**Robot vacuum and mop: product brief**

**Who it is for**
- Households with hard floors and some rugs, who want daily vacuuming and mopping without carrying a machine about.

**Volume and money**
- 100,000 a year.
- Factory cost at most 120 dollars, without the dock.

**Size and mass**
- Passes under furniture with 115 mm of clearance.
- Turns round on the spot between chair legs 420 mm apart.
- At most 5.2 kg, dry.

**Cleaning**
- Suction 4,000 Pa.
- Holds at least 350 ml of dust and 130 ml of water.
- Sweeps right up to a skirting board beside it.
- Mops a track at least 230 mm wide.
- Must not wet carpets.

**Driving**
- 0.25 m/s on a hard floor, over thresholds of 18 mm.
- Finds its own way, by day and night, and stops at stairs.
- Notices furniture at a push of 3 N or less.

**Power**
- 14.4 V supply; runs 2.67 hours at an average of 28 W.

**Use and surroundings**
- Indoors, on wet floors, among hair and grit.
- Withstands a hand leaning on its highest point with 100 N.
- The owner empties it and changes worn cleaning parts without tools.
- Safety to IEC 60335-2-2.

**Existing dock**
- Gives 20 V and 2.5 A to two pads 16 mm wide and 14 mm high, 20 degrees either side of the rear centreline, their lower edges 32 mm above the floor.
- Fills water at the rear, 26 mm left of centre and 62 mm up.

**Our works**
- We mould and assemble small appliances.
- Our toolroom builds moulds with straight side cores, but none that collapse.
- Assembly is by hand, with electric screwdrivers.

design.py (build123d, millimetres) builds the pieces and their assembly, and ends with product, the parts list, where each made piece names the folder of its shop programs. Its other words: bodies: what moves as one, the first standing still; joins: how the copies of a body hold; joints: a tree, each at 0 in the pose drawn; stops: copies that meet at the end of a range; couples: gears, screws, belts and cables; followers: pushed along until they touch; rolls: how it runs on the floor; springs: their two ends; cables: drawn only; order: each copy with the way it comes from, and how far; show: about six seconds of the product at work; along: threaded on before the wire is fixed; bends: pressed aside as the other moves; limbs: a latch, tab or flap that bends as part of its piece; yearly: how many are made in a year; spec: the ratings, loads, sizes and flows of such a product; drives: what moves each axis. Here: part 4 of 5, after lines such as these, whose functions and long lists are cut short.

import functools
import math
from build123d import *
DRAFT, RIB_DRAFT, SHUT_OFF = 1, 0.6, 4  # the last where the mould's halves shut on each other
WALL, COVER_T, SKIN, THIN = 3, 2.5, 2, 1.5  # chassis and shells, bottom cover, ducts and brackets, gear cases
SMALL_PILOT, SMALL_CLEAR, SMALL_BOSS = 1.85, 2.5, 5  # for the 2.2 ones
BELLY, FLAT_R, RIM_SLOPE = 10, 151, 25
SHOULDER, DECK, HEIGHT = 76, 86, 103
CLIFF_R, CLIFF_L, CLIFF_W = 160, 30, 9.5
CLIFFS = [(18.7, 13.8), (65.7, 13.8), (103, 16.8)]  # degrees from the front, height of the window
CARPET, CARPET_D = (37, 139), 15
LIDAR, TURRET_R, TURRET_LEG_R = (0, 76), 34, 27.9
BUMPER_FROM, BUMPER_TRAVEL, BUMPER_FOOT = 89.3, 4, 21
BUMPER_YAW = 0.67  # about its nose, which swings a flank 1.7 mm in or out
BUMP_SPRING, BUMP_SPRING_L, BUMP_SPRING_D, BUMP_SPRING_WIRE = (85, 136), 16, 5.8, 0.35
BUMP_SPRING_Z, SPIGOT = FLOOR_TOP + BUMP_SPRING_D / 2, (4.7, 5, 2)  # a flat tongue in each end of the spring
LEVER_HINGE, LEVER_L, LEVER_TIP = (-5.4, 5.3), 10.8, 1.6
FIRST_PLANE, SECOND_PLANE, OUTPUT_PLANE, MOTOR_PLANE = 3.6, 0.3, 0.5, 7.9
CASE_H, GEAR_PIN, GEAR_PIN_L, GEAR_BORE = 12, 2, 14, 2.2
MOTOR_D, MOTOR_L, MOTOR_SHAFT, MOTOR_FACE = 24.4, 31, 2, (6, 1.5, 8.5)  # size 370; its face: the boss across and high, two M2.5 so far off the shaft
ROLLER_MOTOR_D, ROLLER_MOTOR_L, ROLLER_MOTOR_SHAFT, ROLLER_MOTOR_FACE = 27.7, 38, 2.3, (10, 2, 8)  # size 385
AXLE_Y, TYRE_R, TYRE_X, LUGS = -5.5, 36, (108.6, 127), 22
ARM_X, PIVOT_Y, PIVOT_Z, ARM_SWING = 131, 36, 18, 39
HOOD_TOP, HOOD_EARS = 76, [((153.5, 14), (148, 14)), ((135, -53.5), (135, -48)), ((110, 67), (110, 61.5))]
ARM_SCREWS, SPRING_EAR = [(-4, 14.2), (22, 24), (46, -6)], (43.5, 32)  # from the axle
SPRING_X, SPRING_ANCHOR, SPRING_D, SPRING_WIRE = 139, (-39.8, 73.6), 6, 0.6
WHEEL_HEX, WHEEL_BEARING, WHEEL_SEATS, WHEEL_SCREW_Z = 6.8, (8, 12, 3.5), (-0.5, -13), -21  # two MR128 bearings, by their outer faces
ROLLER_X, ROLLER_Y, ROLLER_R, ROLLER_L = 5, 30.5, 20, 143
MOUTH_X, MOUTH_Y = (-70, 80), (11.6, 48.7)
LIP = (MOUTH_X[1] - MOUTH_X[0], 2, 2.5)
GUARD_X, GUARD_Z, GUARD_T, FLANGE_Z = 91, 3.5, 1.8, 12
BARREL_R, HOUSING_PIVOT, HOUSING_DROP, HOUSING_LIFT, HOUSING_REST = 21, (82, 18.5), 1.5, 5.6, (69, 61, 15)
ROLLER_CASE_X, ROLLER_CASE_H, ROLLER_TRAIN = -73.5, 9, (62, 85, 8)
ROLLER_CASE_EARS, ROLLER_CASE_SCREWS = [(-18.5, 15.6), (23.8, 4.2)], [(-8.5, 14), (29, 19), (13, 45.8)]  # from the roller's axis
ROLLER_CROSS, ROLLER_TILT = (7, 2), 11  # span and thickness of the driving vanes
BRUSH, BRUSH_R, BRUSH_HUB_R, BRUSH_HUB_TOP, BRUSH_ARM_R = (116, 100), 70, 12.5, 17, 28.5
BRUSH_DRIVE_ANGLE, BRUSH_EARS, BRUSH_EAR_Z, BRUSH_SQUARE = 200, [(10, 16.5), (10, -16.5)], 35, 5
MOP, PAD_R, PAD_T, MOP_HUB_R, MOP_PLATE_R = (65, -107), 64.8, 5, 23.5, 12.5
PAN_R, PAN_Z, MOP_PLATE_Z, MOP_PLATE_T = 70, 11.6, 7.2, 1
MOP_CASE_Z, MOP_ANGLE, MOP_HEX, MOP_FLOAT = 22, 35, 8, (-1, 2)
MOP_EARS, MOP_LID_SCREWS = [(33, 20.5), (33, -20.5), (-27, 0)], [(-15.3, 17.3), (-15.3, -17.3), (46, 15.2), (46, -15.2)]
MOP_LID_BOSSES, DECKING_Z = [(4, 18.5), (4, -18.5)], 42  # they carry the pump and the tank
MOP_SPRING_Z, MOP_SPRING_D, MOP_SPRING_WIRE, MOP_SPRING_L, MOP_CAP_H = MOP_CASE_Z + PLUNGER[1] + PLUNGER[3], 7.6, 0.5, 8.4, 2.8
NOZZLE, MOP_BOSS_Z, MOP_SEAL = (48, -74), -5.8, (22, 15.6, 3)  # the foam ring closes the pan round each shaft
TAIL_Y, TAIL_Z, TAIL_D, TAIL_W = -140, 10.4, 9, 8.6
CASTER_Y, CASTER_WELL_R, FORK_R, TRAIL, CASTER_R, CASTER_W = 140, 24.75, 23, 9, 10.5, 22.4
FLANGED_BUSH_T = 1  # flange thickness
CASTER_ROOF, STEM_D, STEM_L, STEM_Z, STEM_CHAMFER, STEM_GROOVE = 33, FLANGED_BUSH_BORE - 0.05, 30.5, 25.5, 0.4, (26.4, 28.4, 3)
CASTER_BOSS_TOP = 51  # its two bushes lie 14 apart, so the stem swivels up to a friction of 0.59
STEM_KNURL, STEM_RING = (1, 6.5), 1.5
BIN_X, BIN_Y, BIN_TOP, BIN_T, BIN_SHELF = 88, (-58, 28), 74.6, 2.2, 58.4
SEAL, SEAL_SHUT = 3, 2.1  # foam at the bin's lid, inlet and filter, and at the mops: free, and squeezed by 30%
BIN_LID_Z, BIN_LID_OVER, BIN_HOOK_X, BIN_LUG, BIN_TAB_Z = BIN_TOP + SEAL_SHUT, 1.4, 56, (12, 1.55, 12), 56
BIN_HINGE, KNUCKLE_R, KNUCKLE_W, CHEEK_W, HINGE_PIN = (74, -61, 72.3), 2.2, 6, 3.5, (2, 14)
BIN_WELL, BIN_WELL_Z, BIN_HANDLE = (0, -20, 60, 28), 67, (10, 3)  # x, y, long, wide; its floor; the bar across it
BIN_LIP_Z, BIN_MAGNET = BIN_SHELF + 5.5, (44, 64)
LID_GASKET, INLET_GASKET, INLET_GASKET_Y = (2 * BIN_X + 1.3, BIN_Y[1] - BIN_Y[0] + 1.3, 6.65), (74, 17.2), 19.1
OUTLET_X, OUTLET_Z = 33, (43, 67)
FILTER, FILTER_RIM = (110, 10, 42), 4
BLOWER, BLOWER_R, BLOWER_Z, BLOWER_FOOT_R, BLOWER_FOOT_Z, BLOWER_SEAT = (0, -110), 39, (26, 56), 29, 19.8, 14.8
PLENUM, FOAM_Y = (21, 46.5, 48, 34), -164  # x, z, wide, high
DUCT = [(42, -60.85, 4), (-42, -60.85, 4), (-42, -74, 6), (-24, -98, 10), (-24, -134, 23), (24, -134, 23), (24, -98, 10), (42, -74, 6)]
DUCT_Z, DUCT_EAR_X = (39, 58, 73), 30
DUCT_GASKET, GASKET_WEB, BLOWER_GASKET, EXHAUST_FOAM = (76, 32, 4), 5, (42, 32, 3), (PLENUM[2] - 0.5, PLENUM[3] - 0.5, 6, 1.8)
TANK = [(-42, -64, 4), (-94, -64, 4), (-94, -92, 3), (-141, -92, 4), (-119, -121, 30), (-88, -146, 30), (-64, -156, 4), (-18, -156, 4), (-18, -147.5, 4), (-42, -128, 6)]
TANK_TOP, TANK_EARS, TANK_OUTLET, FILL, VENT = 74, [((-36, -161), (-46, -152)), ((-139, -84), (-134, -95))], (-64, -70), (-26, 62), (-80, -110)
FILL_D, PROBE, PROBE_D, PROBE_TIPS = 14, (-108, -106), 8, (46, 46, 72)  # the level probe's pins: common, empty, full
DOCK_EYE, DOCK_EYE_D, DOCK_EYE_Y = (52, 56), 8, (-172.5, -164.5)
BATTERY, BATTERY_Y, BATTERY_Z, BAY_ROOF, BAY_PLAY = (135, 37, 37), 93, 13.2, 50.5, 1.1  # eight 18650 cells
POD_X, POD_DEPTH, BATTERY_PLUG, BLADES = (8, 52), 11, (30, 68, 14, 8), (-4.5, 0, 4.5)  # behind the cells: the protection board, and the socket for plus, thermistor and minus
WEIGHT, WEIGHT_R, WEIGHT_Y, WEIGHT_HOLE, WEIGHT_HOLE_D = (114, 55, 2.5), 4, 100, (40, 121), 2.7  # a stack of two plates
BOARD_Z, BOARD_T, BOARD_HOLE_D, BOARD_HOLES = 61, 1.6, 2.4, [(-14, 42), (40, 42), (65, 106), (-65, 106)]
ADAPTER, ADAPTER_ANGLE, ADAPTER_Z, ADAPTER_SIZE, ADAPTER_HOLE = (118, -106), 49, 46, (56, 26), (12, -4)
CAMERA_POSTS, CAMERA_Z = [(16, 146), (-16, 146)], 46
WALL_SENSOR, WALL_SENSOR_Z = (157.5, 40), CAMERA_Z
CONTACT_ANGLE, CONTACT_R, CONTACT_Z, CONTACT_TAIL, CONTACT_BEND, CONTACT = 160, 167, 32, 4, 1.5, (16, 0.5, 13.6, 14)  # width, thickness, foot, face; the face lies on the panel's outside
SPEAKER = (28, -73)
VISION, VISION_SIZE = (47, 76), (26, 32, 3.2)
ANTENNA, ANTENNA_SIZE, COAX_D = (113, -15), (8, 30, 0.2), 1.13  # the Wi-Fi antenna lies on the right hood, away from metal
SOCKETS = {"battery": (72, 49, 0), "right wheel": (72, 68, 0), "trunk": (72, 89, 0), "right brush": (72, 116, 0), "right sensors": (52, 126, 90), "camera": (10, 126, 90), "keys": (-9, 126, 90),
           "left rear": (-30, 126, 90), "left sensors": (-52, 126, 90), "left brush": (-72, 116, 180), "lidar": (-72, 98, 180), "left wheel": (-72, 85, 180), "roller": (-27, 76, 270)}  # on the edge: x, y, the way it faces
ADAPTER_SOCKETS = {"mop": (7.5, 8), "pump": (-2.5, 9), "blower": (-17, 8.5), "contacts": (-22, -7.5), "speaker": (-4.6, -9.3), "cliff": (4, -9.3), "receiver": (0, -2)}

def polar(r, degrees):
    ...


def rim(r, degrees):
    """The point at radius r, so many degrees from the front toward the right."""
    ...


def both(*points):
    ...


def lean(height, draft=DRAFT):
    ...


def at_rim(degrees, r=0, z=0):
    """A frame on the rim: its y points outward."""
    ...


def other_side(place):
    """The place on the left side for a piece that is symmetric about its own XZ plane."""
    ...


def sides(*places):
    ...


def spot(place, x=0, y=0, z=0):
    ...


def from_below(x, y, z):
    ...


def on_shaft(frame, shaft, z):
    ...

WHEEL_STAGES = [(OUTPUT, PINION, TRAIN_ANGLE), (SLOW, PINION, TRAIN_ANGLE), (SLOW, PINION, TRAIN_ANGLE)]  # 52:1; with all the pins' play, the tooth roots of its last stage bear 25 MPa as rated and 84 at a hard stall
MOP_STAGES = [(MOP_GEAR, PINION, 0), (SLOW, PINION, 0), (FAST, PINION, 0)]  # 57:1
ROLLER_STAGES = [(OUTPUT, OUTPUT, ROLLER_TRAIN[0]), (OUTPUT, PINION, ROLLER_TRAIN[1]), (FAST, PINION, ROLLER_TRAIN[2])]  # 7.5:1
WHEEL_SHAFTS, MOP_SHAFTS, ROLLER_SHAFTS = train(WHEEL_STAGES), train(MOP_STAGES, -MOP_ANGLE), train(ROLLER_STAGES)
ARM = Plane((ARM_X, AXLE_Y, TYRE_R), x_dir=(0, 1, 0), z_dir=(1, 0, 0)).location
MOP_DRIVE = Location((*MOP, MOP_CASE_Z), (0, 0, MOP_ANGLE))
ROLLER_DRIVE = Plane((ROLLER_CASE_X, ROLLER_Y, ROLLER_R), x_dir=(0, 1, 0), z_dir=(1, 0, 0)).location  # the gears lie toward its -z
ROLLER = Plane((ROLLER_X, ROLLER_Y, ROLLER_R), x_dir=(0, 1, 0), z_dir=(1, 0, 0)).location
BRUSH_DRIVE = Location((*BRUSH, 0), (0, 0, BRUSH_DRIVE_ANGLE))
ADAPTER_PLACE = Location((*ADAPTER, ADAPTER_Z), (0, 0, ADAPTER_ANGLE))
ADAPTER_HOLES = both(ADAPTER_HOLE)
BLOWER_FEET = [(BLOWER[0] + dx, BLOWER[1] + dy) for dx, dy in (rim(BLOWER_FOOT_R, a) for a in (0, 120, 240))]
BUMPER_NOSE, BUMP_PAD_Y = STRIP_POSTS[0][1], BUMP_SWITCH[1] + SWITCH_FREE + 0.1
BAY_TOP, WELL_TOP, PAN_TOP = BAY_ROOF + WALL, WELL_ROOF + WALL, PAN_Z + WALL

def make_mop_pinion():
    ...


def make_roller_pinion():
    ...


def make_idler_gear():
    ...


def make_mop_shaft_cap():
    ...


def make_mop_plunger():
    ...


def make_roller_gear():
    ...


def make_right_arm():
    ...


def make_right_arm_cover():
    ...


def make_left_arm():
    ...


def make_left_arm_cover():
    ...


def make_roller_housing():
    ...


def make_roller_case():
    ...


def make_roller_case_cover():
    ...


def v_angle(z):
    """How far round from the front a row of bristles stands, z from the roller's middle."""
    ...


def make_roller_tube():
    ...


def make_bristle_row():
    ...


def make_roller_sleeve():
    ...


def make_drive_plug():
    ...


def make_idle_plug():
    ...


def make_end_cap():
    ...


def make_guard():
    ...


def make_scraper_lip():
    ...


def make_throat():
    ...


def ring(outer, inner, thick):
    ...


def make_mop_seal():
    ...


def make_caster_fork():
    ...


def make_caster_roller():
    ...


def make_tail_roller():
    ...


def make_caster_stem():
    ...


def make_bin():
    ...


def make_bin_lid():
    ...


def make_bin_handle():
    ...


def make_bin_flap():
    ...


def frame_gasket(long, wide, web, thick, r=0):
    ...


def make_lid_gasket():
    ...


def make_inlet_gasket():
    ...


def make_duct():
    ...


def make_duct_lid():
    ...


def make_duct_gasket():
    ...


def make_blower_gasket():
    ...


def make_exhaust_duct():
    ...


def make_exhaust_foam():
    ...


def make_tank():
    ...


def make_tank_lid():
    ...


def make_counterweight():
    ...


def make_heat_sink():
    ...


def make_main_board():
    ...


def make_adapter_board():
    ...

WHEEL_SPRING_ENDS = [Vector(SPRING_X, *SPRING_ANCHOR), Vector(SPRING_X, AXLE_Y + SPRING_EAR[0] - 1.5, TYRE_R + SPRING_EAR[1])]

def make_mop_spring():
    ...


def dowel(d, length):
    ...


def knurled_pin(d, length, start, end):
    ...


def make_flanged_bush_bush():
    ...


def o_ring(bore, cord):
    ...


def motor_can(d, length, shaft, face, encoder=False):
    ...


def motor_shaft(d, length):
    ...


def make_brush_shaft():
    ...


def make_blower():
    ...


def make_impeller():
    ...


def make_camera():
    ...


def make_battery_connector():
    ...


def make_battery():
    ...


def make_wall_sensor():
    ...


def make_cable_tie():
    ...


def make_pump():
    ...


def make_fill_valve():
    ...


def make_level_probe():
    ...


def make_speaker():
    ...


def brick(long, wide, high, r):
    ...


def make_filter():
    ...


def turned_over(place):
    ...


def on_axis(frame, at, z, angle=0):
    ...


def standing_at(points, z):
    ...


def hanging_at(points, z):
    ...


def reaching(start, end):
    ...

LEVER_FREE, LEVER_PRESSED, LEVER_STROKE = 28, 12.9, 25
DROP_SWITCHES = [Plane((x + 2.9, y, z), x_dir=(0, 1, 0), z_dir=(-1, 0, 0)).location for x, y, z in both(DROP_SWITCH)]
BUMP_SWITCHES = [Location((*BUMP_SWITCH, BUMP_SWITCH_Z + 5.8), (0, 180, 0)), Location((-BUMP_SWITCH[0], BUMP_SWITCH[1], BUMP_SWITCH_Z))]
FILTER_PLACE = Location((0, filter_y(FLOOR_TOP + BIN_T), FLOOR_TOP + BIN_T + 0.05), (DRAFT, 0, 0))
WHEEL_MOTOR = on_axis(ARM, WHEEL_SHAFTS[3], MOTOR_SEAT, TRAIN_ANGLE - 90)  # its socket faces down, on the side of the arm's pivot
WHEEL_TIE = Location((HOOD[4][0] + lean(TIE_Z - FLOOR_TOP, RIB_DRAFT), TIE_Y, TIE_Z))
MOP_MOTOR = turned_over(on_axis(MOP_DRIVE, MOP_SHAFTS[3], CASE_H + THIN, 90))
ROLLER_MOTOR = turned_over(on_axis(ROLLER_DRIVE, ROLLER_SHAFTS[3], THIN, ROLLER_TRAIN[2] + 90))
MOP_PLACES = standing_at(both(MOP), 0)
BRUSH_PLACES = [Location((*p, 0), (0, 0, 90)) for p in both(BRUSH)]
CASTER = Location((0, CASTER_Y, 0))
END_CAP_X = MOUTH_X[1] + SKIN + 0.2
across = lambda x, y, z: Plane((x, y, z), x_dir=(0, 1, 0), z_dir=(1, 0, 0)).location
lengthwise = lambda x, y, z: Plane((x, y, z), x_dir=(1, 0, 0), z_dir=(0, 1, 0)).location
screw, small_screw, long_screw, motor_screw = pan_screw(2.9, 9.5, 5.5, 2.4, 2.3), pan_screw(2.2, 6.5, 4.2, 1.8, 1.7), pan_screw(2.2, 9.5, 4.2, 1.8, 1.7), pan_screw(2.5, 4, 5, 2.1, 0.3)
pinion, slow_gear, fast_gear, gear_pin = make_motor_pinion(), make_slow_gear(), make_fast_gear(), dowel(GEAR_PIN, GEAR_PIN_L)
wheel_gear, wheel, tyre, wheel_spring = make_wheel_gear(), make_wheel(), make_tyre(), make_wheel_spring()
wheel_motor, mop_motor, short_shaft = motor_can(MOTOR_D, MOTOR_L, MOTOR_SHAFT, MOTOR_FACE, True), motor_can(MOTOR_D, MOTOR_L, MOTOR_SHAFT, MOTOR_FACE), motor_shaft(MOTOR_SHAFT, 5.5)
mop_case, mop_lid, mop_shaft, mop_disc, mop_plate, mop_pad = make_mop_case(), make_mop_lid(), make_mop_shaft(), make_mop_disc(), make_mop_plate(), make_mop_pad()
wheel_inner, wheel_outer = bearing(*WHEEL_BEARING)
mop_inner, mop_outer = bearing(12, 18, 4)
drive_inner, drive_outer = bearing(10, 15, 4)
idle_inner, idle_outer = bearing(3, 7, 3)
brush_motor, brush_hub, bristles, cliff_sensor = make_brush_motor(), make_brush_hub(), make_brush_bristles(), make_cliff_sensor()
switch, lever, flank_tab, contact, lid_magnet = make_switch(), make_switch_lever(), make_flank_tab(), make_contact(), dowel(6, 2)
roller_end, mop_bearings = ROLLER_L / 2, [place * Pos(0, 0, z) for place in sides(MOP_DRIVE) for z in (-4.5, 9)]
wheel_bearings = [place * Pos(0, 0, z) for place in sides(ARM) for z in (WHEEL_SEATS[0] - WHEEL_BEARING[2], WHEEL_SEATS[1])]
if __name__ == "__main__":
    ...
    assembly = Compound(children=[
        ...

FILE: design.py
        *[place * make_cable_tie() for place in sides(WHEEL_TIE)],  # Cable tie
        ARM * make_right_arm(),  # Right arm-1
        other_side(ARM) * make_left_arm(),  # Left arm-1
        ARM * make_right_arm_cover(),  # Right arm cover-1
        other_side(ARM) * make_left_arm_cover(),  # Left arm cover-1
        *[place * small_screw for place in sides(*(on_axis(ARM, p, CASE_H + THIN) for p in ARM_SCREWS))],  # Arm screw
        *[place * dowel(4, 55) for place in sides(across(95.8, PIVOT_Y, PIVOT_Z))],  # Arm pivot
        *[place * wheel_spring for place in (Pos(x, 0, 0) * reaching(*WHEEL_SPRING_ENDS) for x in (0, -2 * SPRING_X))],  # Wheel spring
        *[place * wheel_motor for place in sides(WHEEL_MOTOR)],  # Wheel motor
        *[place * short_shaft for place in sides(WHEEL_MOTOR)],  # Wheel motor shaft
        *[place * wheel_inner for place in wheel_bearings],  # Wheel bearing inner ring
        *[place * wheel_outer for place in wheel_bearings],  # Wheel bearing outer ring
        *[place * wheel_gear for place in sides(ARM)],  # Wheel gear
        *[place * wheel for place in sides(ARM)],  # Wheel
        *[place * tyre for place in sides(ARM)],  # Tyre
        *[place * screw for place in sides(turned_over(ARM * Pos(0, 0, WHEEL_SCREW_Z)))],  # Wheel screw
        *[place * pinion for place in sides(on_shaft(ARM, WHEEL_SHAFTS[3], MOTOR_PLANE))],  # Motor pinion
        *[place * make_mop_pinion() for place in sides(on_shaft(MOP_DRIVE, MOP_SHAFTS[3], MOTOR_PLANE))],  # Mop pinion
        turned_over(on_shaft(ROLLER_DRIVE, ROLLER_SHAFTS[3], -4.6)) * make_roller_pinion(),  # Roller pinion-1
        *[place * slow_gear for frame, shaft, z in ((ARM, WHEEL_SHAFTS[1], SECOND_PLANE), (MOP_DRIVE, MOP_SHAFTS[1], SECOND_PLANE), (ARM, WHEEL_SHAFTS[2], FIRST_PLANE)) for place in sides(on_shaft(frame, shaft, z))],  # Slow gear
        *[place * fast_gear for place in sides(on_shaft(MOP_DRIVE, MOP_SHAFTS[2], FIRST_PLANE)) + [turned_over(on_shaft(ROLLER_DRIVE, ROLLER_SHAFTS[2], -SECOND_PLANE))]],  # Fast gear
        *[place * gear_pin for frame, shafts in ((ARM, WHEEL_SHAFTS), (MOP_DRIVE, MOP_SHAFTS)) for place in sides(*(on_axis(frame, s, -1) for s in shafts[1:3]))],  # Gear pin
        *[motor * Pos(x, 0, THIN) * motor_screw for motors, face in ((sides(WHEEL_MOTOR) + sides(MOP_MOTOR), MOTOR_FACE), ([ROLLER_MOTOR], ROLLER_MOTOR_FACE)) for motor in motors for x in (face[2], -face[2])],  # Motor screw
        Location() * make_roller_housing(),  # Roller housing-1
        *[place * knurled_pin(3, 12, 0.5, 5.5) for place in sides(across(75, *HOUSING_PIVOT))],  # Housing pivot
        ROLLER_DRIVE * make_roller_case(),  # Roller case-1
        ROLLER_DRIVE * make_roller_case_cover(),  # Roller case cover-1
        *[turned_over(on_axis(ROLLER_DRIVE, p, z)) * small_screw for points, z in ((ROLLER_CASE_SCREWS, -ROLLER_CASE_H - THIN), (ROLLER_CASE_EARS, 0)) for p in points],  # Roller case screw
        *[turned_over(on_axis(ROLLER_DRIVE, s, THIN)) * dowel(GEAR_PIN, 12) for s in ROLLER_SHAFTS[1:3]],  # Roller gear pin
        ROLLER_MOTOR * motor_can(ROLLER_MOTOR_D, ROLLER_MOTOR_L, ROLLER_MOTOR_SHAFT, ROLLER_MOTOR_FACE),  # Roller motor-1
        ROLLER_MOTOR * motor_shaft(ROLLER_MOTOR_SHAFT, 10),  # Roller motor shaft-1
        turned_over(on_shaft(ROLLER_DRIVE, ROLLER_SHAFTS[1], -OUTPUT_PLANE)) * make_idler_gear(),  # Idler gear-1
        ROLLER_DRIVE * make_roller_gear(),  # Roller gear-1
        ROLLER_DRIVE * Pos(0, 0, 0.3) * drive_inner,  # Drive bearing inner ring-1
        ROLLER_DRIVE * Pos(0, 0, 0.3) * drive_outer,  # Drive bearing outer ring-1
        ROLLER * make_roller_tube(),  # Roller tube-1
        ROLLER * make_roller_sleeve(),  # Roller sleeve-1
        *[ROLLER * Rot(0, 0, a) * make_bristle_row() for a in (0, 120, 240)],  # Bristle row
        turned_over(ROLLER * Pos(0, 0, -roller_end)) * make_drive_plug(),  # Drive plug-1
        ROLLER * Pos(0, 0, roller_end) * make_idle_plug(),  # Idle plug-1
        ROLLER * Pos(0, 0, roller_end - 5.5) * knurled_pin(3, 12, 0.5, 5.5),  # Roller journal-1
        across(END_CAP_X, ROLLER_Y, ROLLER_R) * make_end_cap(),  # End cap-1
        across(END_CAP_X - 4, ROLLER_Y, ROLLER_R) * idle_inner,  # Idle bearing inner ring-1
        across(END_CAP_X - 4, ROLLER_Y, ROLLER_R) * idle_outer,  # Idle bearing outer ring-1
        Location() * make_guard(),  # Guard-1
        Location((ROLLER_X, MOUTH_Y[0] - 1.2, GUARD_Z - LIP[2] / 2)) * make_scraper_lip(),  # Scraper lip-1
        Location() * make_throat(),  # Throat-1
        *[place * brush_motor for place in sides(BRUSH_DRIVE)],  # Brush motor
        *[place * make_brush_shaft() for place in BRUSH_PLACES],  # Brush shaft
        *[place * screw for place in sides(*(on_axis(BRUSH_DRIVE, p, BRUSH_EAR_Z + SKIN) for p in BRUSH_EARS))],  # Brush motor screw
        *[place * brush_hub for place in BRUSH_PLACES],  # Brush hub
        *[place * Rot(0, 0, a) * bristles for place in BRUSH_PLACES for a in (0, 120, 240)],  # Bristle bundle
        *[place * mop_case for place in sides(MOP_DRIVE)],  # Mop case
        *[place * make_mop_seal() for place in standing_at(both(MOP), MOP_CASE_Z + MOP_BOSS_Z - MOP_SEAL[2])],  # Mop seal
        *[place * mop_lid for place in sides(MOP_DRIVE)],  # Mop lid
        *[place * small_screw for place in sides(*(on_axis(MOP_DRIVE, p, CASE_H + THIN) for p in MOP_LID_SCREWS))],  # Mop lid screw
        *[place * screw for place in sides(*(on_axis(MOP_DRIVE, p, CASE_H) for p in MOP_EARS))],  # Mop case screw
        *[place * mop_motor for place in sides(MOP_MOTOR)],  # Mop motor
        *[place * short_shaft for place in sides(MOP_MOTOR)],  # Mop motor shaft
        *[place * mop_shaft for place in sides(on_shaft(MOP_DRIVE, MOP_SHAFTS[0], 0))],  # Mop shaft
        *[place * mop_inner for place in mop_bearings],  # Mop bearing inner ring
        *[place * mop_outer for place in mop_bearings],  # Mop bearing outer ring
        *[place * make_mop_plunger() for place in standing_at(both(MOP), MOP_CASE_Z)],  # Mop plunger
        *[place * make_mop_spring() for place in standing_at(both(MOP), MOP_SPRING_Z)],  # Mop spring
        *[place * make_mop_shaft_cap() for place in standing_at(both(MOP), MOP_SPRING_Z + MOP_SPRING_L)],  # Mop shaft cap
        *[place * mop_disc for place in MOP_PLACES],  # Mop disc
        *[place * Pos(0, 0, MOP_PLATE_Z) * mop_plate for place in MOP_PLACES],  # Mop plate
        *[place * Pos(0, 0, MOP_CASE_Z - 3) * dowel(5, 3) for place in MOP_PLACES],  # Mop magnet
        *[place * Pos(0, 0, PAD_T + 0.5) * ring(120, 88, 0.5) for place in MOP_PLACES],  # Hook tape
        *[place * Pos(0, 0, PAD_T) * ring(120, 88, 0.5) for place in MOP_PLACES],  # Loop tape
        *[place * mop_pad for place in MOP_PLACES],  # Mop pad
        *[CASTER * place * make_flanged_bush_bush() for place in (from_below(0, 0, CASTER_ROOF + FLANGED_BUSH_T), Pos(0, 0, CASTER_BOSS_TOP))],  # Caster bush
        CASTER * make_caster_fork(),  # Caster fork-1

        CASTER * Pos(0, 0, STEM_Z) * make_caster_stem(),  # Caster stem-1
        CASTER * Pos(0, 0, STEM_Z + STEM_GROOVE[1] - STEM_RING / 2 - 0.05) * o_ring(STEM_GROOVE[2], STEM_RING),  # Caster clip-1
        across(0, CASTER_Y - TRAIL, CASTER_R) * make_caster_roller(),  # Caster roller-1
        across(-17, CASTER_Y - TRAIL, CASTER_R) * knurled_pin(3, 34, 31.3, 33.7),  # Caster axle-1
        across(0, TAIL_Y, TAIL_Z) * make_tail_roller(),  # Tail roller-1
        across(-10, TAIL_Y, TAIL_Z) * dowel(2.5, 20),  # Tail axle-1
        Location() * make_bin(),  # Bin-1
        Location() * make_bin_lid(),  # Bin lid-1
        *[across(x - HINGE_PIN[1] / 2, y, z) * knurled_pin(*HINGE_PIN, 4.5, 9.5) for x, y, z in both(BIN_HINGE)],  # Bin hinge pin
        Location((*BIN_WELL[:2], BIN_LID_Z + BIN_T)) * make_bin_handle(),  # Bin handle-1
        Location((ROLLER_X, 0, BIN_LIP_Z)) * make_bin_flap(),  # Bin flap-1
        lengthwise(BIN_MAGNET[0], BIN_Y[1] - 0.1, BIN_MAGNET[1]) * lid_magnet,  # Bin magnet-1
        Location((0, sum(BIN_Y) / 2, BIN_LID_Z - SEAL)) * make_lid_gasket(),  # Lid gasket-1
        Location((ROLLER_X, INLET_GASKET_Y, BIN_SHELF - SEAL_SHUT)) * make_inlet_gasket(),  # Inlet gasket-1
        FILTER_PLACE * make_filter(),  # Filter-1
        FILTER_PLACE * lengthwise(0, -SEAL, FILTER[2] / 2) * frame_gasket(FILTER[0], FILTER[2], FILTER_RIM, SEAL),  # Filter gasket-1
        Location() * make_duct(),  # Duct-1
        Location() * make_duct_lid(),  # Duct lid-1
        *[place * small_screw for place in standing_at(both((DUCT_EAR_X, BLOWER[1])), DUCT_Z[1] + SKIN)],  # Duct screw
        lengthwise(0, DUCT[0][1] + lean(DUCT_Z[2] - sum(OUTLET_Z) / 2), sum(OUTLET_Z) / 2) * Rot(DRAFT, 0, 0) * make_duct_gasket(),  # Duct gasket-1
        Location((*BLOWER, DUCT_Z[1] - BLOWER_GASKET[2])) * make_blower_gasket(),  # Blower gasket-1
        Location((*BLOWER, 0)) * make_blower(),  # Blower-1
        Location((*BLOWER, 0)) * make_impeller(),  # Impeller-1
        *[place * ring(7, SMALL_CLEAR, 3) for place in standing_at(BLOWER_FEET, BLOWER_FOOT_Z - 3)],  # Blower mount
        *[place * long_screw for place in hanging_at(BLOWER_FEET, BLOWER_SEAT)],  # Blower screw
        Location() * make_exhaust_duct(),  # Exhaust duct-1
        lengthwise(PLENUM[0], FOAM_Y - EXHAUST_FOAM[2], PLENUM[1]) * make_exhaust_foam(),  # Exhaust foam-1
        Location() * make_tank(),  # Tank-1
        Location() * make_tank_lid(),  # Tank lid-1
        Location((*VENT, TANK_TOP + BIN_T)) * brick(8, 8, 0.3, 3.9),  # Vent membrane-1
        *[place * screw for place in standing_at([ear for ear, _ in TANK_EARS], TANK_TOP)],  # Tank screw
        turned_over(lengthwise(FILL[0], min(y for _, y, _ in TANK) + 5, FILL[1])) * make_fill_valve(),  # Fill valve-1
        Location((*PROBE, 0)) * make_level_probe(),  # Level probe-1
        *[lengthwise(x, DOCK_EYE_Y[0], z) * dowel(DOCK_EYE_D, DOCK_EYE_Y[1] - DOCK_EYE_Y[0]) for x, z in both(DOCK_EYE)],  # Dock receiver
        MOP_DRIVE * make_pump(),  # Pump-1
        *[on_axis(MOP_DRIVE, p, DECKING_Z - MOP_CASE_Z + SKIN) * small_screw for p in MOP_LID_BOSSES],  # Pump screw
        Location((0, 0, BATTERY_Z)) * make_battery(),  # Battery-1
        Location((*BATTERY_PLUG[:2], BAY_ROOF)) * make_battery_connector(),  # Battery connector-1
        *[Location((0, WEIGHT_Y, BAY_TOP + k * WEIGHT[2])) * make_counterweight() for k in (0, 1)],  # Counterweight
        *[place * long_screw for place in standing_at(both(WEIGHT_HOLE), BAY_TOP + 2 * WEIGHT[2])],  # Weight screw
        Location((0, 0, BOARD_Z)) * make_main_board(),  # Main board-1
        Location((*VISION, BOARD_Z + BOARD_T)) * brick(*VISION_SIZE, 1),  # Vision module-1
        Location((*VISION, BOARD_Z + BOARD_T + VISION_SIZE[2])) * make_heat_sink(),  # Heat sink-1
        Location((*ANTENNA, HOOD_TOP)) * brick(*ANTENNA_SIZE, 1),  # Antenna-1
        *[place * small_screw for place in standing_at(BOARD_HOLES, BOARD_Z + BOARD_T)],  # Board screw
        ADAPTER_PLACE * make_adapter_board(),  # Adapter board-1
        *[on_axis(ADAPTER_PLACE, p, BOARD_T) * small_screw for p in ADAPTER_HOLES],  # Adapter screw
        Location() * make_camera(),  # Camera-1
        *[place * small_screw for place in standing_at(CAMERA_POSTS + [WALL_SENSOR], CAMERA_Z + SKIN)],  # Sensor screw
        Location() * make_wall_sensor(),  # Wall sensor-1
        *[at_rim(side * a, CLIFF_R, z) * cliff_sensor for a, z in CLIFFS for side in (1, -1)],  # Cliff sensor
        Location((*CARPET, BELLY + 0.3)) * dowel(CARPET_D, 20),  # Carpet sensor-1
        Location((*SPEAKER, PAN_TOP + 1)) * make_speaker(),  # Speaker-1
        *[at_rim(side * CONTACT_ANGLE, CONTACT_R, CONTACT_Z) * contact for side in (1, -1)],  # Charging contact
        *[place * small_screw for place in standing_at(both(rim(CONTACT_R, CONTACT_ANGLE)), CONTACT_Z + CONTACT[1])],  # Contact screw
    ])


# ---- The product
def made(material, finish, **more):
    return {"material": material, "finish": finish, **more}


def bought(name, material, finish, grams, **more):
    return {"bought": name, "material": material, "finish": finish, "grams": grams, **more}


def copies(name, first, last=None):
    return [f"{name}-{k}" for k in range(first, (last or first) + 1)]


def share(name, each, n):
    """The copies that belong to the right (1) or the left (2) side."""
    return copies(name, each * (n - 1) + 1, each * n)


BLACK, WHITE, ORANGE, GEAR_WHITE = "#1f1f20 plastic", "#ececec plastic", "#f4500a plastic", "#efeadb plastic"
MADE = {
    **{name: made("PC-ABS", BLACK) for name in ("Chassis", "Bottom cover", "Rear panel", "Right hood", "Left hood", "Roller housing", "Guard", "Duct", "Duct lid", "Exhaust duct")},
    **{name: made("PC-ABS", WHITE) for name in ("Upper shell", "Top lid", "Top cover", "Turret cap", "Right side panel", "Left side panel", "Bumper", "Bumper crown", "Mop disc")},
    **{name: made("PA6-GF30", BLACK) for name in ("Right arm", "Left arm", "Right arm cover", "Left arm cover", "Roller case", "Roller case cover", "Mop case", "Mop lid", "Caster fork")},
    **{name: made("acetal (POM)", GEAR_WHITE) for name in ("Motor pinion", "Fast gear", "Roller gear", "Mop shaft", "Mop shaft cap")},
    **{name: made("PA6", GEAR_WHITE) for name in ("Mop pinion", "Roller pinion", "Idler gear")},
    **{name: made("PA6-GF30", GEAR_WHITE) for name in ("Slow gear", "Wheel gear")},
    **{name: made("acetal (POM)", BLACK) for name in ("Caster roller", "Tail roller", "End cap")},
    **{name: made("ABS", ORANGE) for name in ("Flank tab", "Roller tube")},
    **{name: made("ABS", BLACK) for name in ("Drive plug", "Idle plug", "Wheel")},
    **{name: made("ABS", "clear") for name in ("Bin", "Bin lid", "Bin handle", "Tank", "Tank lid")},
    **{name: made("foam", "#303030 foam") for name in ("Lid gasket", "Inlet gasket", "Duct gasket", "Blower gasket", "Exhaust foam", "Mop seal")},
    **{name: made("spring steel", "steel") for name in ("Wheel spring", "Bumper spring")},
    **{name: made("FR4", "green") for name in ("Main board", "Adapter board", "Key board")},
    "Bumper strip": made("PC-ABS", "#d9d9d9 plastic"), "Camera window": made("PC", "#101014 plastic"), "Side window": made("PC", "#101014 plastic"), "Keypad": made("silicone", "#d0d0d0 rubber"),
    "Tyre": made("TPE", "#262626 rubber"), "Roller sleeve": made("TPE", "#f4500a rubber"), "Throat": made("silicone", "#303030 rubber"), "Scraper lip": made("rubber EPDM", "#262626 rubber"), "Bin flap": made("rubber EPDM", "#303030 rubber"),
    "Brush hub": made("PA6", WHITE), "Mop pad": made("felt", "#8b9296 felt"), "Mop plate": made("stainless steel 430", "#6c6c6e steel"), "Mop plunger": made("stainless steel 430", "stainless steel"),
    "Mop spring": made("stainless steel 304", "stainless steel"), "Caster stem": made("stainless steel 303", "stainless steel"),
    "Heat sink": made("aluminium 6063-T6", "aluminium"), "Counterweight": made("mild steel S235", "zinc steel"), "Charging contact": made("phosphor bronze", "nickel"),
}
MOTOR_THREADS, ROLLER_MOTOR_THREADS = ([{"male": False, "d": 2.5, "pitch": 0.45, "from": [x, 0, 0], "to": [x, 0, -3.5]} for x in (off, -off)] for _, _, off in (MOTOR_FACE, ROLLER_MOTOR_FACE))
WHEEL_MOTOR_NAME, MOP_MOTOR_NAME = "brushed DC motor 370, 14.4 V 5500 rpm 5 W, 24 mNm at stall, knurled shaft, with Hall encoder", "brushed DC motor 370, 14.4 V 12000 rpm 7 W, 20 mNm at stall, knurled shaft"
ROLLER_MOTOR_NAME, BRUSH_MOTOR_NAME = "brushed DC motor 385, 14.4 V 10500 rpm 12 W, knurled shaft", "side brush gear motor 14.4 V 2 W, 50:1, 180 rpm"
BLOWER_NAME, LIDAR_NAME, SWITCH_NAME = "brushless blower motor 14.4 V 40 W 4000 Pa, with volute and driver", "time-of-flight lidar with spindle motor, 5 V 1.5 W", "subminiature detector switch with long-stroke lever, 13 x 6, 0.1 A"
FILTER_NAME = "washable HEPA filter 110 x 42 x 10 in a gasketed frame"
BOUGHT = {
    **{name: {"bought": "TAPPING 2.9x9.5", "finish": "blackened steel"} for name in ("Cover screw", "Shell screw", "Hood screw", "Wheel screw", "Brush motor screw", "Mop case screw", "Tank screw")},
    **{name: {"bought": "TAPPING 2.2x6.5", "finish": "blackened steel"} for name in ("Small cover screw", "Panel screw", "Lidar screw", "Key board screw", "Arm screw", "Roller case screw", "Mop lid screw", "Duct screw", "Pump screw", "Board screw", "Adapter screw", "Sensor screw", "Contact screw")},
    **{name: {"bought": "TAPPING 2.2x9.5", "finish": "blackened steel"} for name in ("Turret screw", "Strip screw", "Blower screw", "Weight screw")},
    **{name: {"bought": f"ISO2338 {size}"} for name, size in (("Arm pivot", "4x55"), ("Gear pin", "2x14"), ("Roller gear pin", "2x12"), ("Tail axle", "2.5x20"))},
    "Bin hinge pin": bought("knurled hinge pin 2 x 14", "stainless steel 303", "stainless steel", 0.35),
    "Caster axle": bought("knurled axle pin 3 x 34", "stainless steel 303", "stainless steel", 1.9), "Caster clip": {"bought": "ORING 3x1.5"}, "Switch screw": {"bought": "TAPPING 1.7x9.5", "finish": "blackened steel"},
    **{name: bought("knurled pin 3 x 12", "stainless steel 303", "stainless steel", 0.65) for name in ("Housing pivot", "Roller journal")},
    "Motor screw": {"bought": "ISO7045 M2.5x4"},  # it has a patch of thread locker
    "Lid magnet": {"bought": "MAGNET 6x2"}, "Shell magnet": {"bought": "MAGNET 6x2"}, "Bin magnet": {"bought": "MAGNET 6x2"}, "Mop magnet": {"bought": "MAGNET 5x3"},
    "Wheel motor": bought(WHEEL_MOTOR_NAME, "steel", "zinc steel", 58, threads=MOTOR_THREADS), "Wheel motor shaft": bought(WHEEL_MOTOR_NAME, "steel", "steel", 0.45),
    "Mop motor": bought(MOP_MOTOR_NAME, "steel", "zinc steel", 52, threads=MOTOR_THREADS), "Mop motor shaft": bought(MOP_MOTOR_NAME, "steel", "steel", 0.45),
    "Roller motor": bought(ROLLER_MOTOR_NAME, "steel", "zinc steel", 76, threads=ROLLER_MOTOR_THREADS), "Roller motor shaft": bought(ROLLER_MOTOR_NAME, "steel", "steel", 0.7),
    "Brush motor": bought(BRUSH_MOTOR_NAME, "PA6", BLACK, 58), "Brush shaft": bought(BRUSH_MOTOR_NAME, "acetal", GEAR_WHITE, 2),
    "Blower": bought(BLOWER_NAME, "PC-ABS", "#d8d8dc plastic", 175), "Impeller": bought(BLOWER_NAME, "PA6-GF30", "#8a8a8a plastic", 30),
    "Lidar": bought(LIDAR_NAME, "PC", BLACK, 95), "Lidar head": bought(LIDAR_NAME, "PC", "#101014 plastic", 45),
    "Switch": bought(SWITCH_NAME, "pbt", "black plastic", 0.5), "Switch lever": bought(SWITCH_NAME, "stainless steel 301", "stainless steel", 0.12),
    **{f"{name} bearing {part} ring": bought(f"sealed ball bearing {size}", "bearing steel", "steel", grams) for name, size, grams in (("Wheel", "MR128-2RS 8 x 12 x 3.5", 0.5), ("Mop", "6701-2RS 12 x 18 x 4", 1.5), ("Drive", "6700-2RS 10 x 15 x 4", 1), ("Idle", "683-2RS 3 x 7 x 3", 0.2)) for part in ("inner", "outer")},
    "Cable tie": bought("cable tie 2.5 x 100, nylon, 80 N", "pa66", "natural white nylon", 0.3, flexible=True),
    "Caster bush": bought("flanged plain bush 5 x 7 x 5, flange 11, plastic", "filled pa6 with solid lubricant", "dark grey plastic", 0.22),
    "Bristle row": bought("nylon filament, row of 31 tufts", "nylon bristle", "#141414 plastic", 2.5), "Bristle bundle": bought("nylon filament, bundle 4 x 52", "nylon bristle", "#e2e2e2 plastic", 0.2),
    "Hook tape": bought("hook and loop fastener ring 120 x 88", "fabric", "#d0d0d0 fabric", 2), "Loop tape": bought("hook and loop fastener ring 120 x 88", "fabric", "#d0d0d0 fabric", 1.5),
    "Filter": bought(FILTER_NAME, "pleated PET", "white plastic", 20), "Filter gasket": bought(FILTER_NAME, "foam", "#303030 foam", 0.3),
    "Vent membrane": bought("self-adhesive vent patch, 8 mm", "PET", "white plastic", 0.02), "Battery connector": bought("snap-in battery connector, three blades, 15 A", "PA6", BLACK, 2), "Blower mount": bought("rubber washer 2.5 x 7 x 3", "rubber NBR", "black rubber", 0.15),
    "Level probe": bought("water level sensor with three stainless pins, 3.3 V", "ABS", "#404040 plastic", 1.2), "Dock receiver": bought("infrared receiver sensor 3.3 V, 8 mm", "PC", "#101014 plastic", 0.8),
    "Fill valve": bought("water inlet check valve, 8 mm, with funnel", "ABS", "#404040 plastic", 2.4), "Pump": bought("twin-channel peristaltic pump 14.4 V 2 W", "PA6", "#d8d8dc plastic", 62),
    "Battery": bought("lithium-ion battery pack 14.4 V 6.6 Ah, 4S2P 18650, with protection board and thermistor", "lithium-ion cells", "#2a62c9 plastic", 445),
    "Vision module": bought("shielded processor module with Wi-Fi and U.FL antenna socket, 5 V 2 W", "tinplate", "tin", 14), "Camera": bought("camera 3K with two line lasers and dock receivers, 5 V 1.5 W", "PC", BLACK, 48),
    "Antenna": bought("self-adhesive foil antenna, 2.4 GHz Wi-Fi, 30 x 8, with 1.13 coaxial lead and U.FL plug", "PET", BLACK, 0.1),
    "Wall sensor": bought("infrared wall sensor 3.3 V", "PC", BLACK, 4), "Cliff sensor": bought("infrared cliff sensor 3.3 V", "PC", "#2b2b2e plastic", 3.5),
    "Carpet sensor": bought("ultrasonic carpet sensor 3.3 V, 15 mm", "aluminium", "#2b2b2e plastic", 6), "Speaker": bought("waterproof voice speaker 28 mm, IP67, 8 ohm 1 W", "zinc steel", "zinc steel", 5.5),
}
X, Y, Z, UP, DOWN = [1, 0, 0], [0, 1, 0], [0, 0, 1], [0, 0, 1], [0, 0, -1]
bodies = {"frame": ["Chassis-1"]}
joints, joins, couples, drives, stops, springs, followers, side_groups = [], [], [], [], [], [], [], []


def joint(name, on, at, axis, moving, kind="hinge", **more):
    bodies[name] = moving
    joints.append({"name": name, "type": kind, "on": on, "moves": name, "at": list(at), "axis": axis, **more})


def geared(output, on, frame, shafts, stages, axis, wheels, rotor, s=1):
    """A train from an output joint back to its motor; wheels: the copies on its four shafts."""
    names = [output, f"{output} second gear", f"{output} first gear", f"{output} rotor"]
    for k, (teeth, driver, _) in enumerate(stages, 1):
        x, y, z = spot(frame, *shafts[k][:2])
        joint(names[k], on, (s * x, y, z), axis, [wheels[k]] + ([rotor] if k == 3 else []))
        couples.append({"follows": names[k], "drive": names[k - 1], "ratio": -teeth / driver, "between": [wheels[k], wheels[k - 1]]})
    joins.append([wheels[3], rotor, "press"])


def join(kind, piece, *others):
    joins.extend([other, piece, kind] for other in others)


def put(what, way=None, travel=30, **more):
    return {"put": what if isinstance(what, list) else [what], **({"from": way, "travel": travel} if way else {}), **more}


def group(name, *steps):
    side_groups.append({"group": name, "steps": list(steps)})
    return "@" + name


# Welds are ultrasonic; their energy directors melt away and are not drawn
# Overmoulded pieces are joined in the mould; the order lists them as put together
# The bumper slides back under a blow on its nose, and trips both switches after about 1.1 mm. A blow on a flank swings it about the nose, and trips that side's switch first
joint("bumper", "frame", (0, BUMPER_NOSE, 50), Y, ["Bumper-1", "Bumper crown-1", "Camera window-1", "Side window-1", "Bumper strip-1", *copies("Strip screw", 1, 8)], "turn-slide", about=Z,
      range={"slide": [-BUMPER_TRAVEL, 0], "turn": [-BUMPER_YAW, BUMPER_YAW]}, after={"bumper.slide": -BUMPER_TRAVEL / 2})
stops += [{"joint": "bumper.slide", "at": at, "between": [piece, "Chassis-1"]} for at, piece in ((-BUMPER_TRAVEL, "Bumper-1"), (0, "Bumper strip-1"))]
stops += [{"joint": "bumper.turn", "at": at, "between": ["Bumper strip-1", "Chassis-1"]} for at in (-BUMPER_YAW, BUMPER_YAW)]
join("glue", "Bumper-1", "Camera window-1", "Side window-1")
join("weld", "Bumper-1", "Bumper crown-1")
for n, side, s in ((1, "right", 1), (2, "left", -1)):
    one, Side, out, inward = (lambda name: f"{name}-{n}"), side.title(), [s, 0, 0], [-s, 0, 0]
    arm, cover, hood = f"{Side} arm-1", f"{Side} arm cover-1", f"{Side} hood-1"
    here = lambda x, y, z: [s * x, y, z]

    # the wheel on its sprung arm
    pins, motor_bolts, wheels = share("Gear pin", 2, n), share("Motor screw", 2, n), [one("Wheel gear"), one("Slow gear"), f"Slow gear-{n + 4}", one("Motor pinion")]
    inner, outer = share("Wheel bearing inner ring", 2, n), share("Wheel bearing outer ring", 2, n)
    joint(f"{side} arm", "frame", here(ARM_X, PIVOT_Y, PIVOT_Z), X, [arm, cover, one("Wheel motor"), *outer, *pins, *motor_bolts, *share("Arm screw", 3, n)], range=[0, ARM_SWING], lifted=True)
    joint(f"{side} wheel", f"{side} arm", here(sum(TYRE_X) / 2, AXLE_Y, TYRE_R), X, [one("Wheel"), one("Tyre"), one("Wheel gear"), one("Wheel screw"), *inner])
    geared(f"{side} wheel", f"{side} arm", ARM, WHEEL_SHAFTS, WHEEL_STAGES, X, wheels, one("Wheel motor shaft"), s)
    drives.append({"joint": f"{side} wheel", "by": [one("Wheel motor"), one("Wheel motor shaft")], "rated": 0.3, "peak": 1, "speed": 450})
    stops += [{"joint": f"{side} arm", "at": at, "between": [arm, hood]} for at in (0, ARM_SWING)]
    springs.append({"copy": one("Wheel spring"), "from": ["frame", here(*WHEEL_SPRING_ENDS[0])], "to": [f"{side} arm", here(*WHEEL_SPRING_ENDS[1])]})
    join("press", arm, *outer)
    join("press", one("Wheel gear"), *inner)
    join("press", hood, one("Arm pivot"))
    join("snap", hood, one("Switch"))
    join("tie", hood, one("Cable tie"))
    join("overmould", one("Wheel"), one("Tyre"))
    for name, k, place, angle, pusher in ((f"{side} drop switch", n, DROP_SWITCHES[n - 1], LEVER_PRESSED, arm), (f"{side} bumper switch", n + 2, BUMP_SWITCHES[n - 1], LEVER_FREE, "Bumper-1")):
        joint(name, "frame", spot(place, *LEVER_HINGE, 2.9), list(Plane(place).z_dir), [f"Switch lever-{k}"], range=[LEVER_FREE - LEVER_STROKE - angle, LEVER_FREE - angle])
        followers.append({"joint": name, "between": [f"Switch lever-{k}", pusher], "toward": 1})
    springs.append({"copy": one("Bumper spring"), "from": ["frame", here(*BUMP_SPRING, BUMP_SPRING_Z)], "to": ["bumper", here(BUMP_SPRING[0], BUMP_SPRING[1] + BUMP_SPRING_L, BUMP_SPRING_Z)]})
    tyred = group(f"{side} tyred wheel", put(one("Wheel")), put(one("Tyre"), inward))
    geared_arm = group(f"{side} geared arm", put(arm), put([inner[0], outer[0]], out, 20), put([inner[1], outer[1]], inward, 15), put([one("Wheel motor"), one("Wheel motor shaft")], inward, 50), put(motor_bolts, out, 15), put(wheels[3], out, 10), put(pins, out, 20),
                       *(put(w, out, 35) for w in wheels[:3]), put(cover, out, 10), put(share("Arm screw", 3, n), out, 10), put(tyred, inward, 40), put(one("Wheel screw"), inward, 15))
    group(f"{side} wheel module", put(hood), put([one("Switch"), one("Switch lever")], DOWN, 65), put(one("Cable tie"), in_place="tied"), put(geared_arm, DOWN, 70), put(one("Arm pivot"), out, 60), put(one("Wheel spring"), UP, 15))

    # the side brush
    joint(f"{side} brush", "frame", here(*BRUSH, BELLY), Z, [one("Brush shaft"), one("Brush hub"), *share("Bristle bundle", 3, n)])
    drives.append({"joint": f"{side} brush", "by": [one("Brush motor"), one("Brush shaft")], "rated": 0.03, "peak": 0.12, "speed": 1080})
    join("snap", one("Brush shaft"), one("Brush hub"))
    joins += [[one("Brush hub"), bundle, "overmould"] for bundle in share("Bristle bundle", 3, n)]
    group(f"{side} side brush", put(one("Brush hub")), *(put(bundle, [*polar(1, 90 + 120 * k), -0.19], 15) for k, bundle in enumerate(share("Bristle bundle", 3, n))))

    # the mop, which floats in its shaft
    pins, motor_bolts, wheels = share("Gear pin", 2, n + 2), share("Motor screw", 2, n + 2), [one("Mop shaft"), f"Slow gear-{n + 2}", one("Fast gear"), one("Mop pinion")]
    inner, outer = share("Mop bearing inner ring", 2, n), share("Mop bearing outer ring", 2, n)
    joint(f"{side} mop", "frame", here(*MOP, MOP_CASE_Z), Z, [one("Mop shaft"), one("Mop shaft cap"), one("Mop spring"), *inner])
    joint(f"{side} mop float", f"{side} mop", here(*MOP, MOP_CASE_Z), Z, [one(p) for p in ("Mop disc", "Mop plate", "Mop magnet", "Mop plunger", "Hook tape", "Loop tape", "Mop pad")], "slide", range=list(MOP_FLOAT), lifted=True)
    geared(f"{side} mop", "frame", MOP_DRIVE, MOP_SHAFTS, MOP_STAGES, Z, wheels, one("Mop motor shaft"), s)
    drives.append({"joint": f"{side} mop", "by": [one("Mop motor"), one("Mop motor shaft")], "rated": 0.25, "peak": 0.95, "speed": 930})
    stops += [{"joint": f"{side} mop float", "at": at, "between": [one(piece), one("Mop shaft")]} for at, piece in zip(MOP_FLOAT, ("Mop plunger", "Mop disc"))]
    springs.append({"copy": one("Mop spring"), "from": [f"{side} mop float", here(*MOP, MOP_SPRING_Z)], "to": [f"{side} mop", here(*MOP, MOP_SPRING_Z + MOP_SPRING_L)]})
    join("press", one("Mop case"), outer[0])
    join("press", one("Mop lid"), outer[1])
    join("glue", one("Mop case"), one("Mop seal"))
    join("press", one("Mop shaft"), *inner)
    join("glue", one("Mop disc"), one("Mop magnet"), one("Hook tape"))
    join("overmould", one("Mop plate"), one("Mop disc"))
    join("magnet", one("Mop plunger"), one("Mop magnet"))
    join("sew", one("Mop pad"), one("Loop tape"))  # the pad peels off by hand with its loop tape; both tapes are listed as one bought unit
    lid = group(f"{side} mop lid", put(one("Mop lid")), put([inner[1], outer[1]], DOWN, 10), put([one("Mop motor"), one("Mop motor shaft")], UP, 15), put(motor_bolts, DOWN, 10), put(wheels[3], DOWN, 10))
    group(f"{side} mop drive", put(one("Mop case")), put([inner[0], outer[0]], UP, 20), put(pins, UP, 20), *(put(w, UP, 25) for w in wheels[:3]), *(put(one(p), UP, 20) for p in ("Mop plunger", "Mop spring", "Mop shaft cap")),
          put(lid, UP, 15), put(share("Mop lid screw", 4, n), UP, 10), put(one("Mop seal"), DOWN, 10))
    group(f"{side} mop", put(one("Mop disc")), put(one("Mop plate"), DOWN, 10), put(one("Mop magnet"), UP, 10), put([one("Hook tape"), one("Loop tape")], DOWN, 10), put(one("Mop pad"), DOWN, 10))

# the roller in its floating housing
wheels, pins, rows = ["Roller gear-1", "Idler gear-1", "Fast gear-3", "Roller pinion-1"], copies("Roller gear pin", 1, 2), copies("Bristle row", 1, 3)
joint("roller housing", "frame", (0, *HOUSING_PIVOT), [-1, 0, 0], ["Roller housing-1", "Guard-1", "Scraper lip-1", "Roller case-1", "Roller case cover-1", "Roller motor-1", "End cap-1", "Drive bearing outer ring-1", "Idle bearing outer ring-1",
      *pins, *copies("Housing pivot", 1, 2), *copies("Roller case screw", 1, 5), *copies("Motor screw", 9, 10)], range=[-HOUSING_DROP, HOUSING_LIFT], holds_by="load", lifted=True)  # its weight rests on the bristles
joint("roller", "roller housing", (ROLLER_X, ROLLER_Y, ROLLER_R), X, ["Roller tube-1", "Roller sleeve-1", "Drive plug-1", "Idle plug-1", "Roller journal-1", "Roller gear-1", "Drive bearing inner ring-1", "Idle bearing inner ring-1", *rows])
geared("roller", "roller housing", ROLLER_DRIVE, ROLLER_SHAFTS, ROLLER_STAGES, X, wheels, "Roller motor shaft-1")
drives.append({"joint": "roller", "by": ["Roller motor-1", "Roller motor shaft-1"], "rated": 0.055, "peak": 0.17, "speed": 7200})  # its bridge limits the peak
stops += [{"joint": "roller housing", "at": at, "between": ["Roller housing-1", piece]} for at, piece in ((-HOUSING_DROP, "Bottom cover-1"), (HOUSING_LIFT, "Chassis-1"))]
join("overmould", "Roller tube-1", "Roller sleeve-1")
join("press", "Roller tube-1", *rows)  # each tuft is driven through the sleeve and 3.3 mm into a hole of the core; its wire anchor is not drawn
join("glue", "Roller tube-1", "Drive plug-1", "Idle plug-1")
join("press", "Roller journal-1", "Idle plug-1", "Idle bearing inner ring-1")
join("press", "End cap-1", "Idle bearing outer ring-1")
join("press", "Roller gear-1", "Drive bearing inner ring-1")
join("press", "Roller case-1", "Drive bearing outer ring-1")
join("press", "Roller housing-1", *copies("Housing pivot", 1, 2))
join("snap", "Roller housing-1", "Guard-1")
join("glue", "Guard-1", "Scraper lip-1")
LEFT, REAR = [-1, 0, 0], [0, -1, 0]
end_cap = group("end cap", put("End cap-1"), put(["Idle bearing inner ring-1", "Idle bearing outer ring-1"], LEFT, 10))
roller = group("roller", put("Roller tube-1"), put("Roller sleeve-1", X, 150), *(put(row, [0, *polar(1, v_angle(ROLLER_L / 4) + 120 * k)], 30) for k, row in enumerate(rows)),
               put("Drive plug-1", LEFT, 10), put("Idle plug-1", X, 10), put("Roller journal-1", X, 15), put(end_cap, X, 10))
roller_drive = group("roller drive", put("Roller case-1"), put(["Drive bearing inner ring-1", "Drive bearing outer ring-1"], LEFT, 20), put(["Roller motor-1", "Roller motor shaft-1"], X, 20), put(copies("Motor screw", 9, 10), LEFT, 15),
                     put(pins, LEFT, 15), *(put(w, LEFT, 20) for w in wheels), put("Roller case cover-1", LEFT, 10), put(copies("Roller case screw", 1, 3), LEFT, 10))
group("roller module", put("Roller housing-1"), put("Housing pivot-1", X, 15), put("Housing pivot-2", LEFT, 15), put(roller_drive, LEFT, 50), put(copies("Roller case screw", 4, 5), LEFT, 20), put("Throat-1", UP, 15))
group("guard", put("Guard-1"), put("Scraper lip-1", DOWN, 10))

# caster, tail roller, lidar and blower
joint("caster swivel", "frame", (0, CASTER_Y, CASTER_ROOF), Z, ["Caster fork-1", "Caster stem-1", "Caster clip-1", "Caster axle-1"])
joint("caster roller", "caster swivel", (0, CASTER_Y - TRAIL, CASTER_R), X, ["Caster roller-1"])
joint("tail roller", "frame", (0, TAIL_Y, TAIL_Z), X, ["Tail roller-1"])
joint("lidar", "frame", (*LIDAR, DECK), Z, ["Lidar head-1"])
joint("blower", "frame", (*BLOWER, BLOWER_Z[0]), Z, ["Impeller-1"])
drives += [{"joint": "lidar", "by": ["Lidar-1", "Lidar head-1"], "rated": 0.002, "peak": 0.005, "speed": 2160}, {"joint": "blower", "by": ["Blower-1", "Impeller-1"], "rated": 0.014, "peak": 0.025, "speed": 120000}]
join("press", "Caster fork-1", "Caster stem-1", "Caster axle-1")
join("snap", "Chassis-1", "Tail axle-1", "Battery connector-1", *copies("Cliff sensor", 1, 6))
join("press", "Chassis-1", "Throat-1", *copies("Caster bush", 1, 2))
join("glue", "Chassis-1", "Speaker-1", "Carpet sensor-1")
join("glue", "Rear panel-1", "Flank tab-1", "Flank tab-2", "Fill valve-1", *copies("Dock receiver", 1, 2))
join("glue", "Duct-1", "Duct gasket-1", "Blower gasket-1")
join("glue", "Exhaust duct-1", "Blower-1", "Exhaust foam-1")
join("weld", "Duct-1", "Duct lid-1")
join("weld", "Tank-1", "Tank lid-1")
join("glue", "Tank-1", "Fill valve-1")
join("glue", "Tank lid-1", "Vent membrane-1", "Level probe-1")
join("snap", "Bin lid-1", "Bin-1", "Upper shell-1")
join("glue", "Bin lid-1", "Lid gasket-1")
join("weld", "Bin lid-1", "Bin handle-1")
join("press", "Bin-1", *copies("Bin hinge pin", 1, 2))
join("glue", "Bin-1", "Inlet gasket-1", "Bin flap-1", "Bin magnet-1")
join("press", "Upper shell-1", "Keypad-1")
join("solder", "Main board-1", "Vision module-1")
join("glue", "Vision module-1", "Heat sink-1")
join("glue", "Right hood-1", "Antenna-1")
join("glue", "Upper shell-1", "Top cover-1", *copies("Shell magnet", 1, 3))
join("glue", "Top lid-1", *copies("Lid magnet", 1, 3))
joins += [[f"Lid magnet-{k}", f"Shell magnet-{k}", "magnet"] for k in (1, 2, 3)]
group("caster", put("Caster fork-1"), put("Caster stem-1", UP, 15), put("Caster clip-1", UP, 10), put("Caster roller-1", DOWN, 25), put("Caster axle-1", X, 40))
group("tail roller", put("Tail axle-1"), put("Tail roller-1", X, 20))
group("duct", put("Duct-1"), put("Duct lid-1", UP, 15), put("Duct gasket-1", Y, 10), put("Blower gasket-1", DOWN, 25))
group("tank", put("Tank-1"), put("Tank lid-1", UP, 10), put("Vent membrane-1", UP, 10), put("Level probe-1", UP, 35))
group("exhaust", put("Exhaust duct-1"), put("Exhaust foam-1", REAR, 20))
group("rear panel", put("Rear panel-1"), put(copies("Flank tab", 1, 2), Y, 20), put(copies("Dock receiver", 1, 2), REAR, 15))
group("main board", put("Main board-1"), put("Vision module-1", UP, 10), put("Heat sink-1", UP, 15))
group("top", put("Upper shell-1"), put(copies("Shell magnet", 1, 3), UP, 10), put("Top cover-1", UP, 10), put("Turret cap-1", UP, 25), put(copies("Turret screw", 1, 3), DOWN, 15), put(["Lidar-1", "Lidar head-1"], DOWN, 45), put(copies("Lidar screw", 1, 3), DOWN, 15),
      put("Keypad-1", DOWN, 15), put("Key board-1", DOWN, 15), put(copies("Key board screw", 1, 2), DOWN, 15))
group("bumper", put("Bumper-1"), put("Camera window-1", Y, 30), put("Side window-1", X, 15), put("Bumper crown-1", UP, 10))
bin_lid = group("bin lid", put("Bin lid-1"), put("Lid gasket-1", DOWN, 25), put("Bin handle-1", UP, 10))

group("bin", put("Bin-1"), put("Inlet gasket-1", DOWN, 35), put("Bin magnet-1", Y, 10), put("Bin flap-1", UP, 15), put(["Filter-1", "Filter gasket-1"], [0, -lean(1), 1], 50), put(bin_lid, UP, 25),
      put("Bin hinge pin-1", X, 25), put("Bin hinge pin-2", LEFT, 25))
group("top lid", put("Top lid-1"), put(copies("Lid magnet", 1, 3), DOWN, 10))
order = side_groups + [
    # from above
    put("Chassis-1"), put("Speaker-1", UP, 70), put(copies("Blower mount", 1, 3), UP, 60), put(["Blower-1", "Impeller-1"], UP, 60),
    # from below; all of these then stay by themselves
    put(copies("Blower screw", 1, 3), DOWN, 20), put("@tail roller", DOWN, 15), put("Battery connector-1", DOWN, 55), put(copies("Cliff sensor", 1, 6), DOWN, 25), put("Carpet sensor-1", DOWN, 30), put("Caster bush-1", DOWN, 30),
    # from above and from the rear
    put("Caster bush-2", UP, 30), put(["@right mop drive", "@left mop drive"], UP, 70), put(copies("Mop case screw", 1, 6), UP, 50), put("@exhaust", REAR, 30),
    put("@rear panel", REAR, 90), put(["Right side panel-1", "Left side panel-1"], UP, 60), put(copies("Panel screw", 1, 8), UP, 50),
    *(put(f"Charging contact-{n}", [*rim(1, s * CONTACT_ANGLE), 0], 25) for n, s in ((1, 1), (2, -1))), put(copies("Contact screw", 1, 2), UP, 50),
    put("Pump-1", UP, 40), put(copies("Pump screw", 1, 2), UP, 40), put("Adapter board-1", UP, 40), put(copies("Adapter screw", 1, 2), UP, 40),
    put("@tank", UP, 45), put(copies("Tank screw", 1, 2), UP, 15), put("Fill valve-1", REAR, 35), put("@duct", UP, 45), put(copies("Duct screw", 1, 2), UP, 25),
    put(["@right wheel module", "@left wheel module"], UP, 85), put(copies("Hood screw", 1, 6), UP, 60),
    *(put([f"Brush motor-{n}", f"Brush shaft-{n}"], UP, 70) for n in (1, 2)), put(copies("Brush motor screw", 1, 4), UP, 45), *(put([f"Switch-{n}", f"Switch lever-{n}"], UP, 55) for n in (3, 4)), put(copies("Switch screw", 1, 2), UP, 55),
    put(["Camera-1", "Wall sensor-1"], UP, 40), put(copies("Sensor screw", 1, 3), UP, 40), put("Counterweight-1", UP, 30), put("Counterweight-2", UP, 30), put(copies("Weight screw", 1, 2), UP, 30),
    put("@main board", UP, 20), put(copies("Board screw", 1, 4), UP, 25), put("Antenna-1", UP, 10), put("@top", UP, 35),
    # on its back, from below and from the front
    put(copies("Shell screw", 1, 8), DOWN, 65), put(copies("Bumper spring", 1, 2), Y, 40), put("@bumper", Y, 190), put("Bumper strip-1", DOWN, 30), put(copies("Strip screw", 1, 8), DOWN, 30),
    put("@roller module", path=[[0, 0, -3.2], [0, -6, 0], [0, -26, -66]]), put("Battery-1", DOWN, 55), put("Bottom cover-1", DOWN, 30), put(copies("Cover screw", 1, 8) + copies("Small cover screw", 1, 2), DOWN, 25),
    put("@caster", DOWN, 55), put(roller, turn={"at": [ROLLER_X - ROLLER_L / 2 - 3.2, ROLLER_Y, ROLLER_R - 2.5], "axis": Y, "angle": ROLLER_TILT}, path=[[6.5, 0, -lean(6.5, ROLLER_TILT)], [0, 0, -45]]),
    put("@guard", DOWN, 20), put(["@right side brush", "@left side brush", "@right mop", "@left mop"], DOWN, 25),
    # on its wheels
    put("@bin", UP, 65), put("@top lid", UP, 15),
]


def lead(d, *corners, finish="black rubber", ends=("frame", "frame"), radius=None, carried=1):
    """A cable along straight runs between corners, with bends of 3.3 diameters or the given radius. carried: how many of its points move with its far end."""
    spots = [Vector(c) for c in corners]
    ways = [(b - a).normalized() for a, b in zip(spots, spots[1:])]
    through = [(spots[0], ways[0])]
    for corner, come, go in zip(spots[1:], ways, ways[1:]):
        back = (radius or 3.3 * d) * math.tan(math.radians(come.get_angle(go)) / 2)
        through += [(corner - come * back, come), (corner + go * back, go)]
    through.append((spots[-1], ways[-1]))
    through = [p for k, p in enumerate(through) if k in (0, len(through) - 1) or (p[0] - through[k - 1][0]).dot(p[1]) > 0.5 and (k < len(through) - 2 or (through[-1][0] - p[0]).dot(p[1]) > 0.5)]
    return {"d": d, "finish": finish, "through": [[ends[k >= len(through) - carried], [round(v, 2) for v in p], [round(v, 3) for v in way]] for k, (p, way) in enumerate(through)]}


def twin(d, *corners, finish, radius=None, **more):
    """Two wires side by side, together 1.3 d wide."""
    runs = [(Vector(b) - Vector(a)).normalized() for a, b in zip(corners, corners[1:])]
    aside = max((Vector(*polar(1, a), z).normalized() for a in range(0, 180, 15) for z in (-1, 0, 1)), key=lambda v: min(v.cross(run).length for run in runs))
    return [lead(0.6 * d, *(Vector(c) + aside * (0.35 * d * side) for c in corners), finish=colour, radius=radius or 3.3 * d, **more) for side, colour in ((1, finish), (-1, "black plastic"))]


def plug(name, along=0, out=0):
    """A point before one of the main board's sockets."""
    x, y, facing = SOCKETS[name]
    return Vector(x, y, BOARD_Z + BOARD_T + 2.2) + Vector(*polar(out, facing)) + Vector(*polar(along, facing + 90))


def from_socket(name, along, out):
    return plug(name, along), plug(name, along, out)


def from_adapter(name, z, along=0):
    x, y, _ = spot(ADAPTER_PLACE, ADAPTER_SOCKETS[name][0] + along, ADAPTER_SOCKETS[name][1])
    return (x, y, ADAPTER_Z + BOARD_T + 4.4), (x, y, z)


def down_to(at, z0, z1):
    return (at[0], at[1], z0), (at[0], at[1], z1)


def from_pump(x):
    return spot(MOP_DRIVE, x, 19, 38), spot(MOP_DRIVE, x, 32.5, 38)
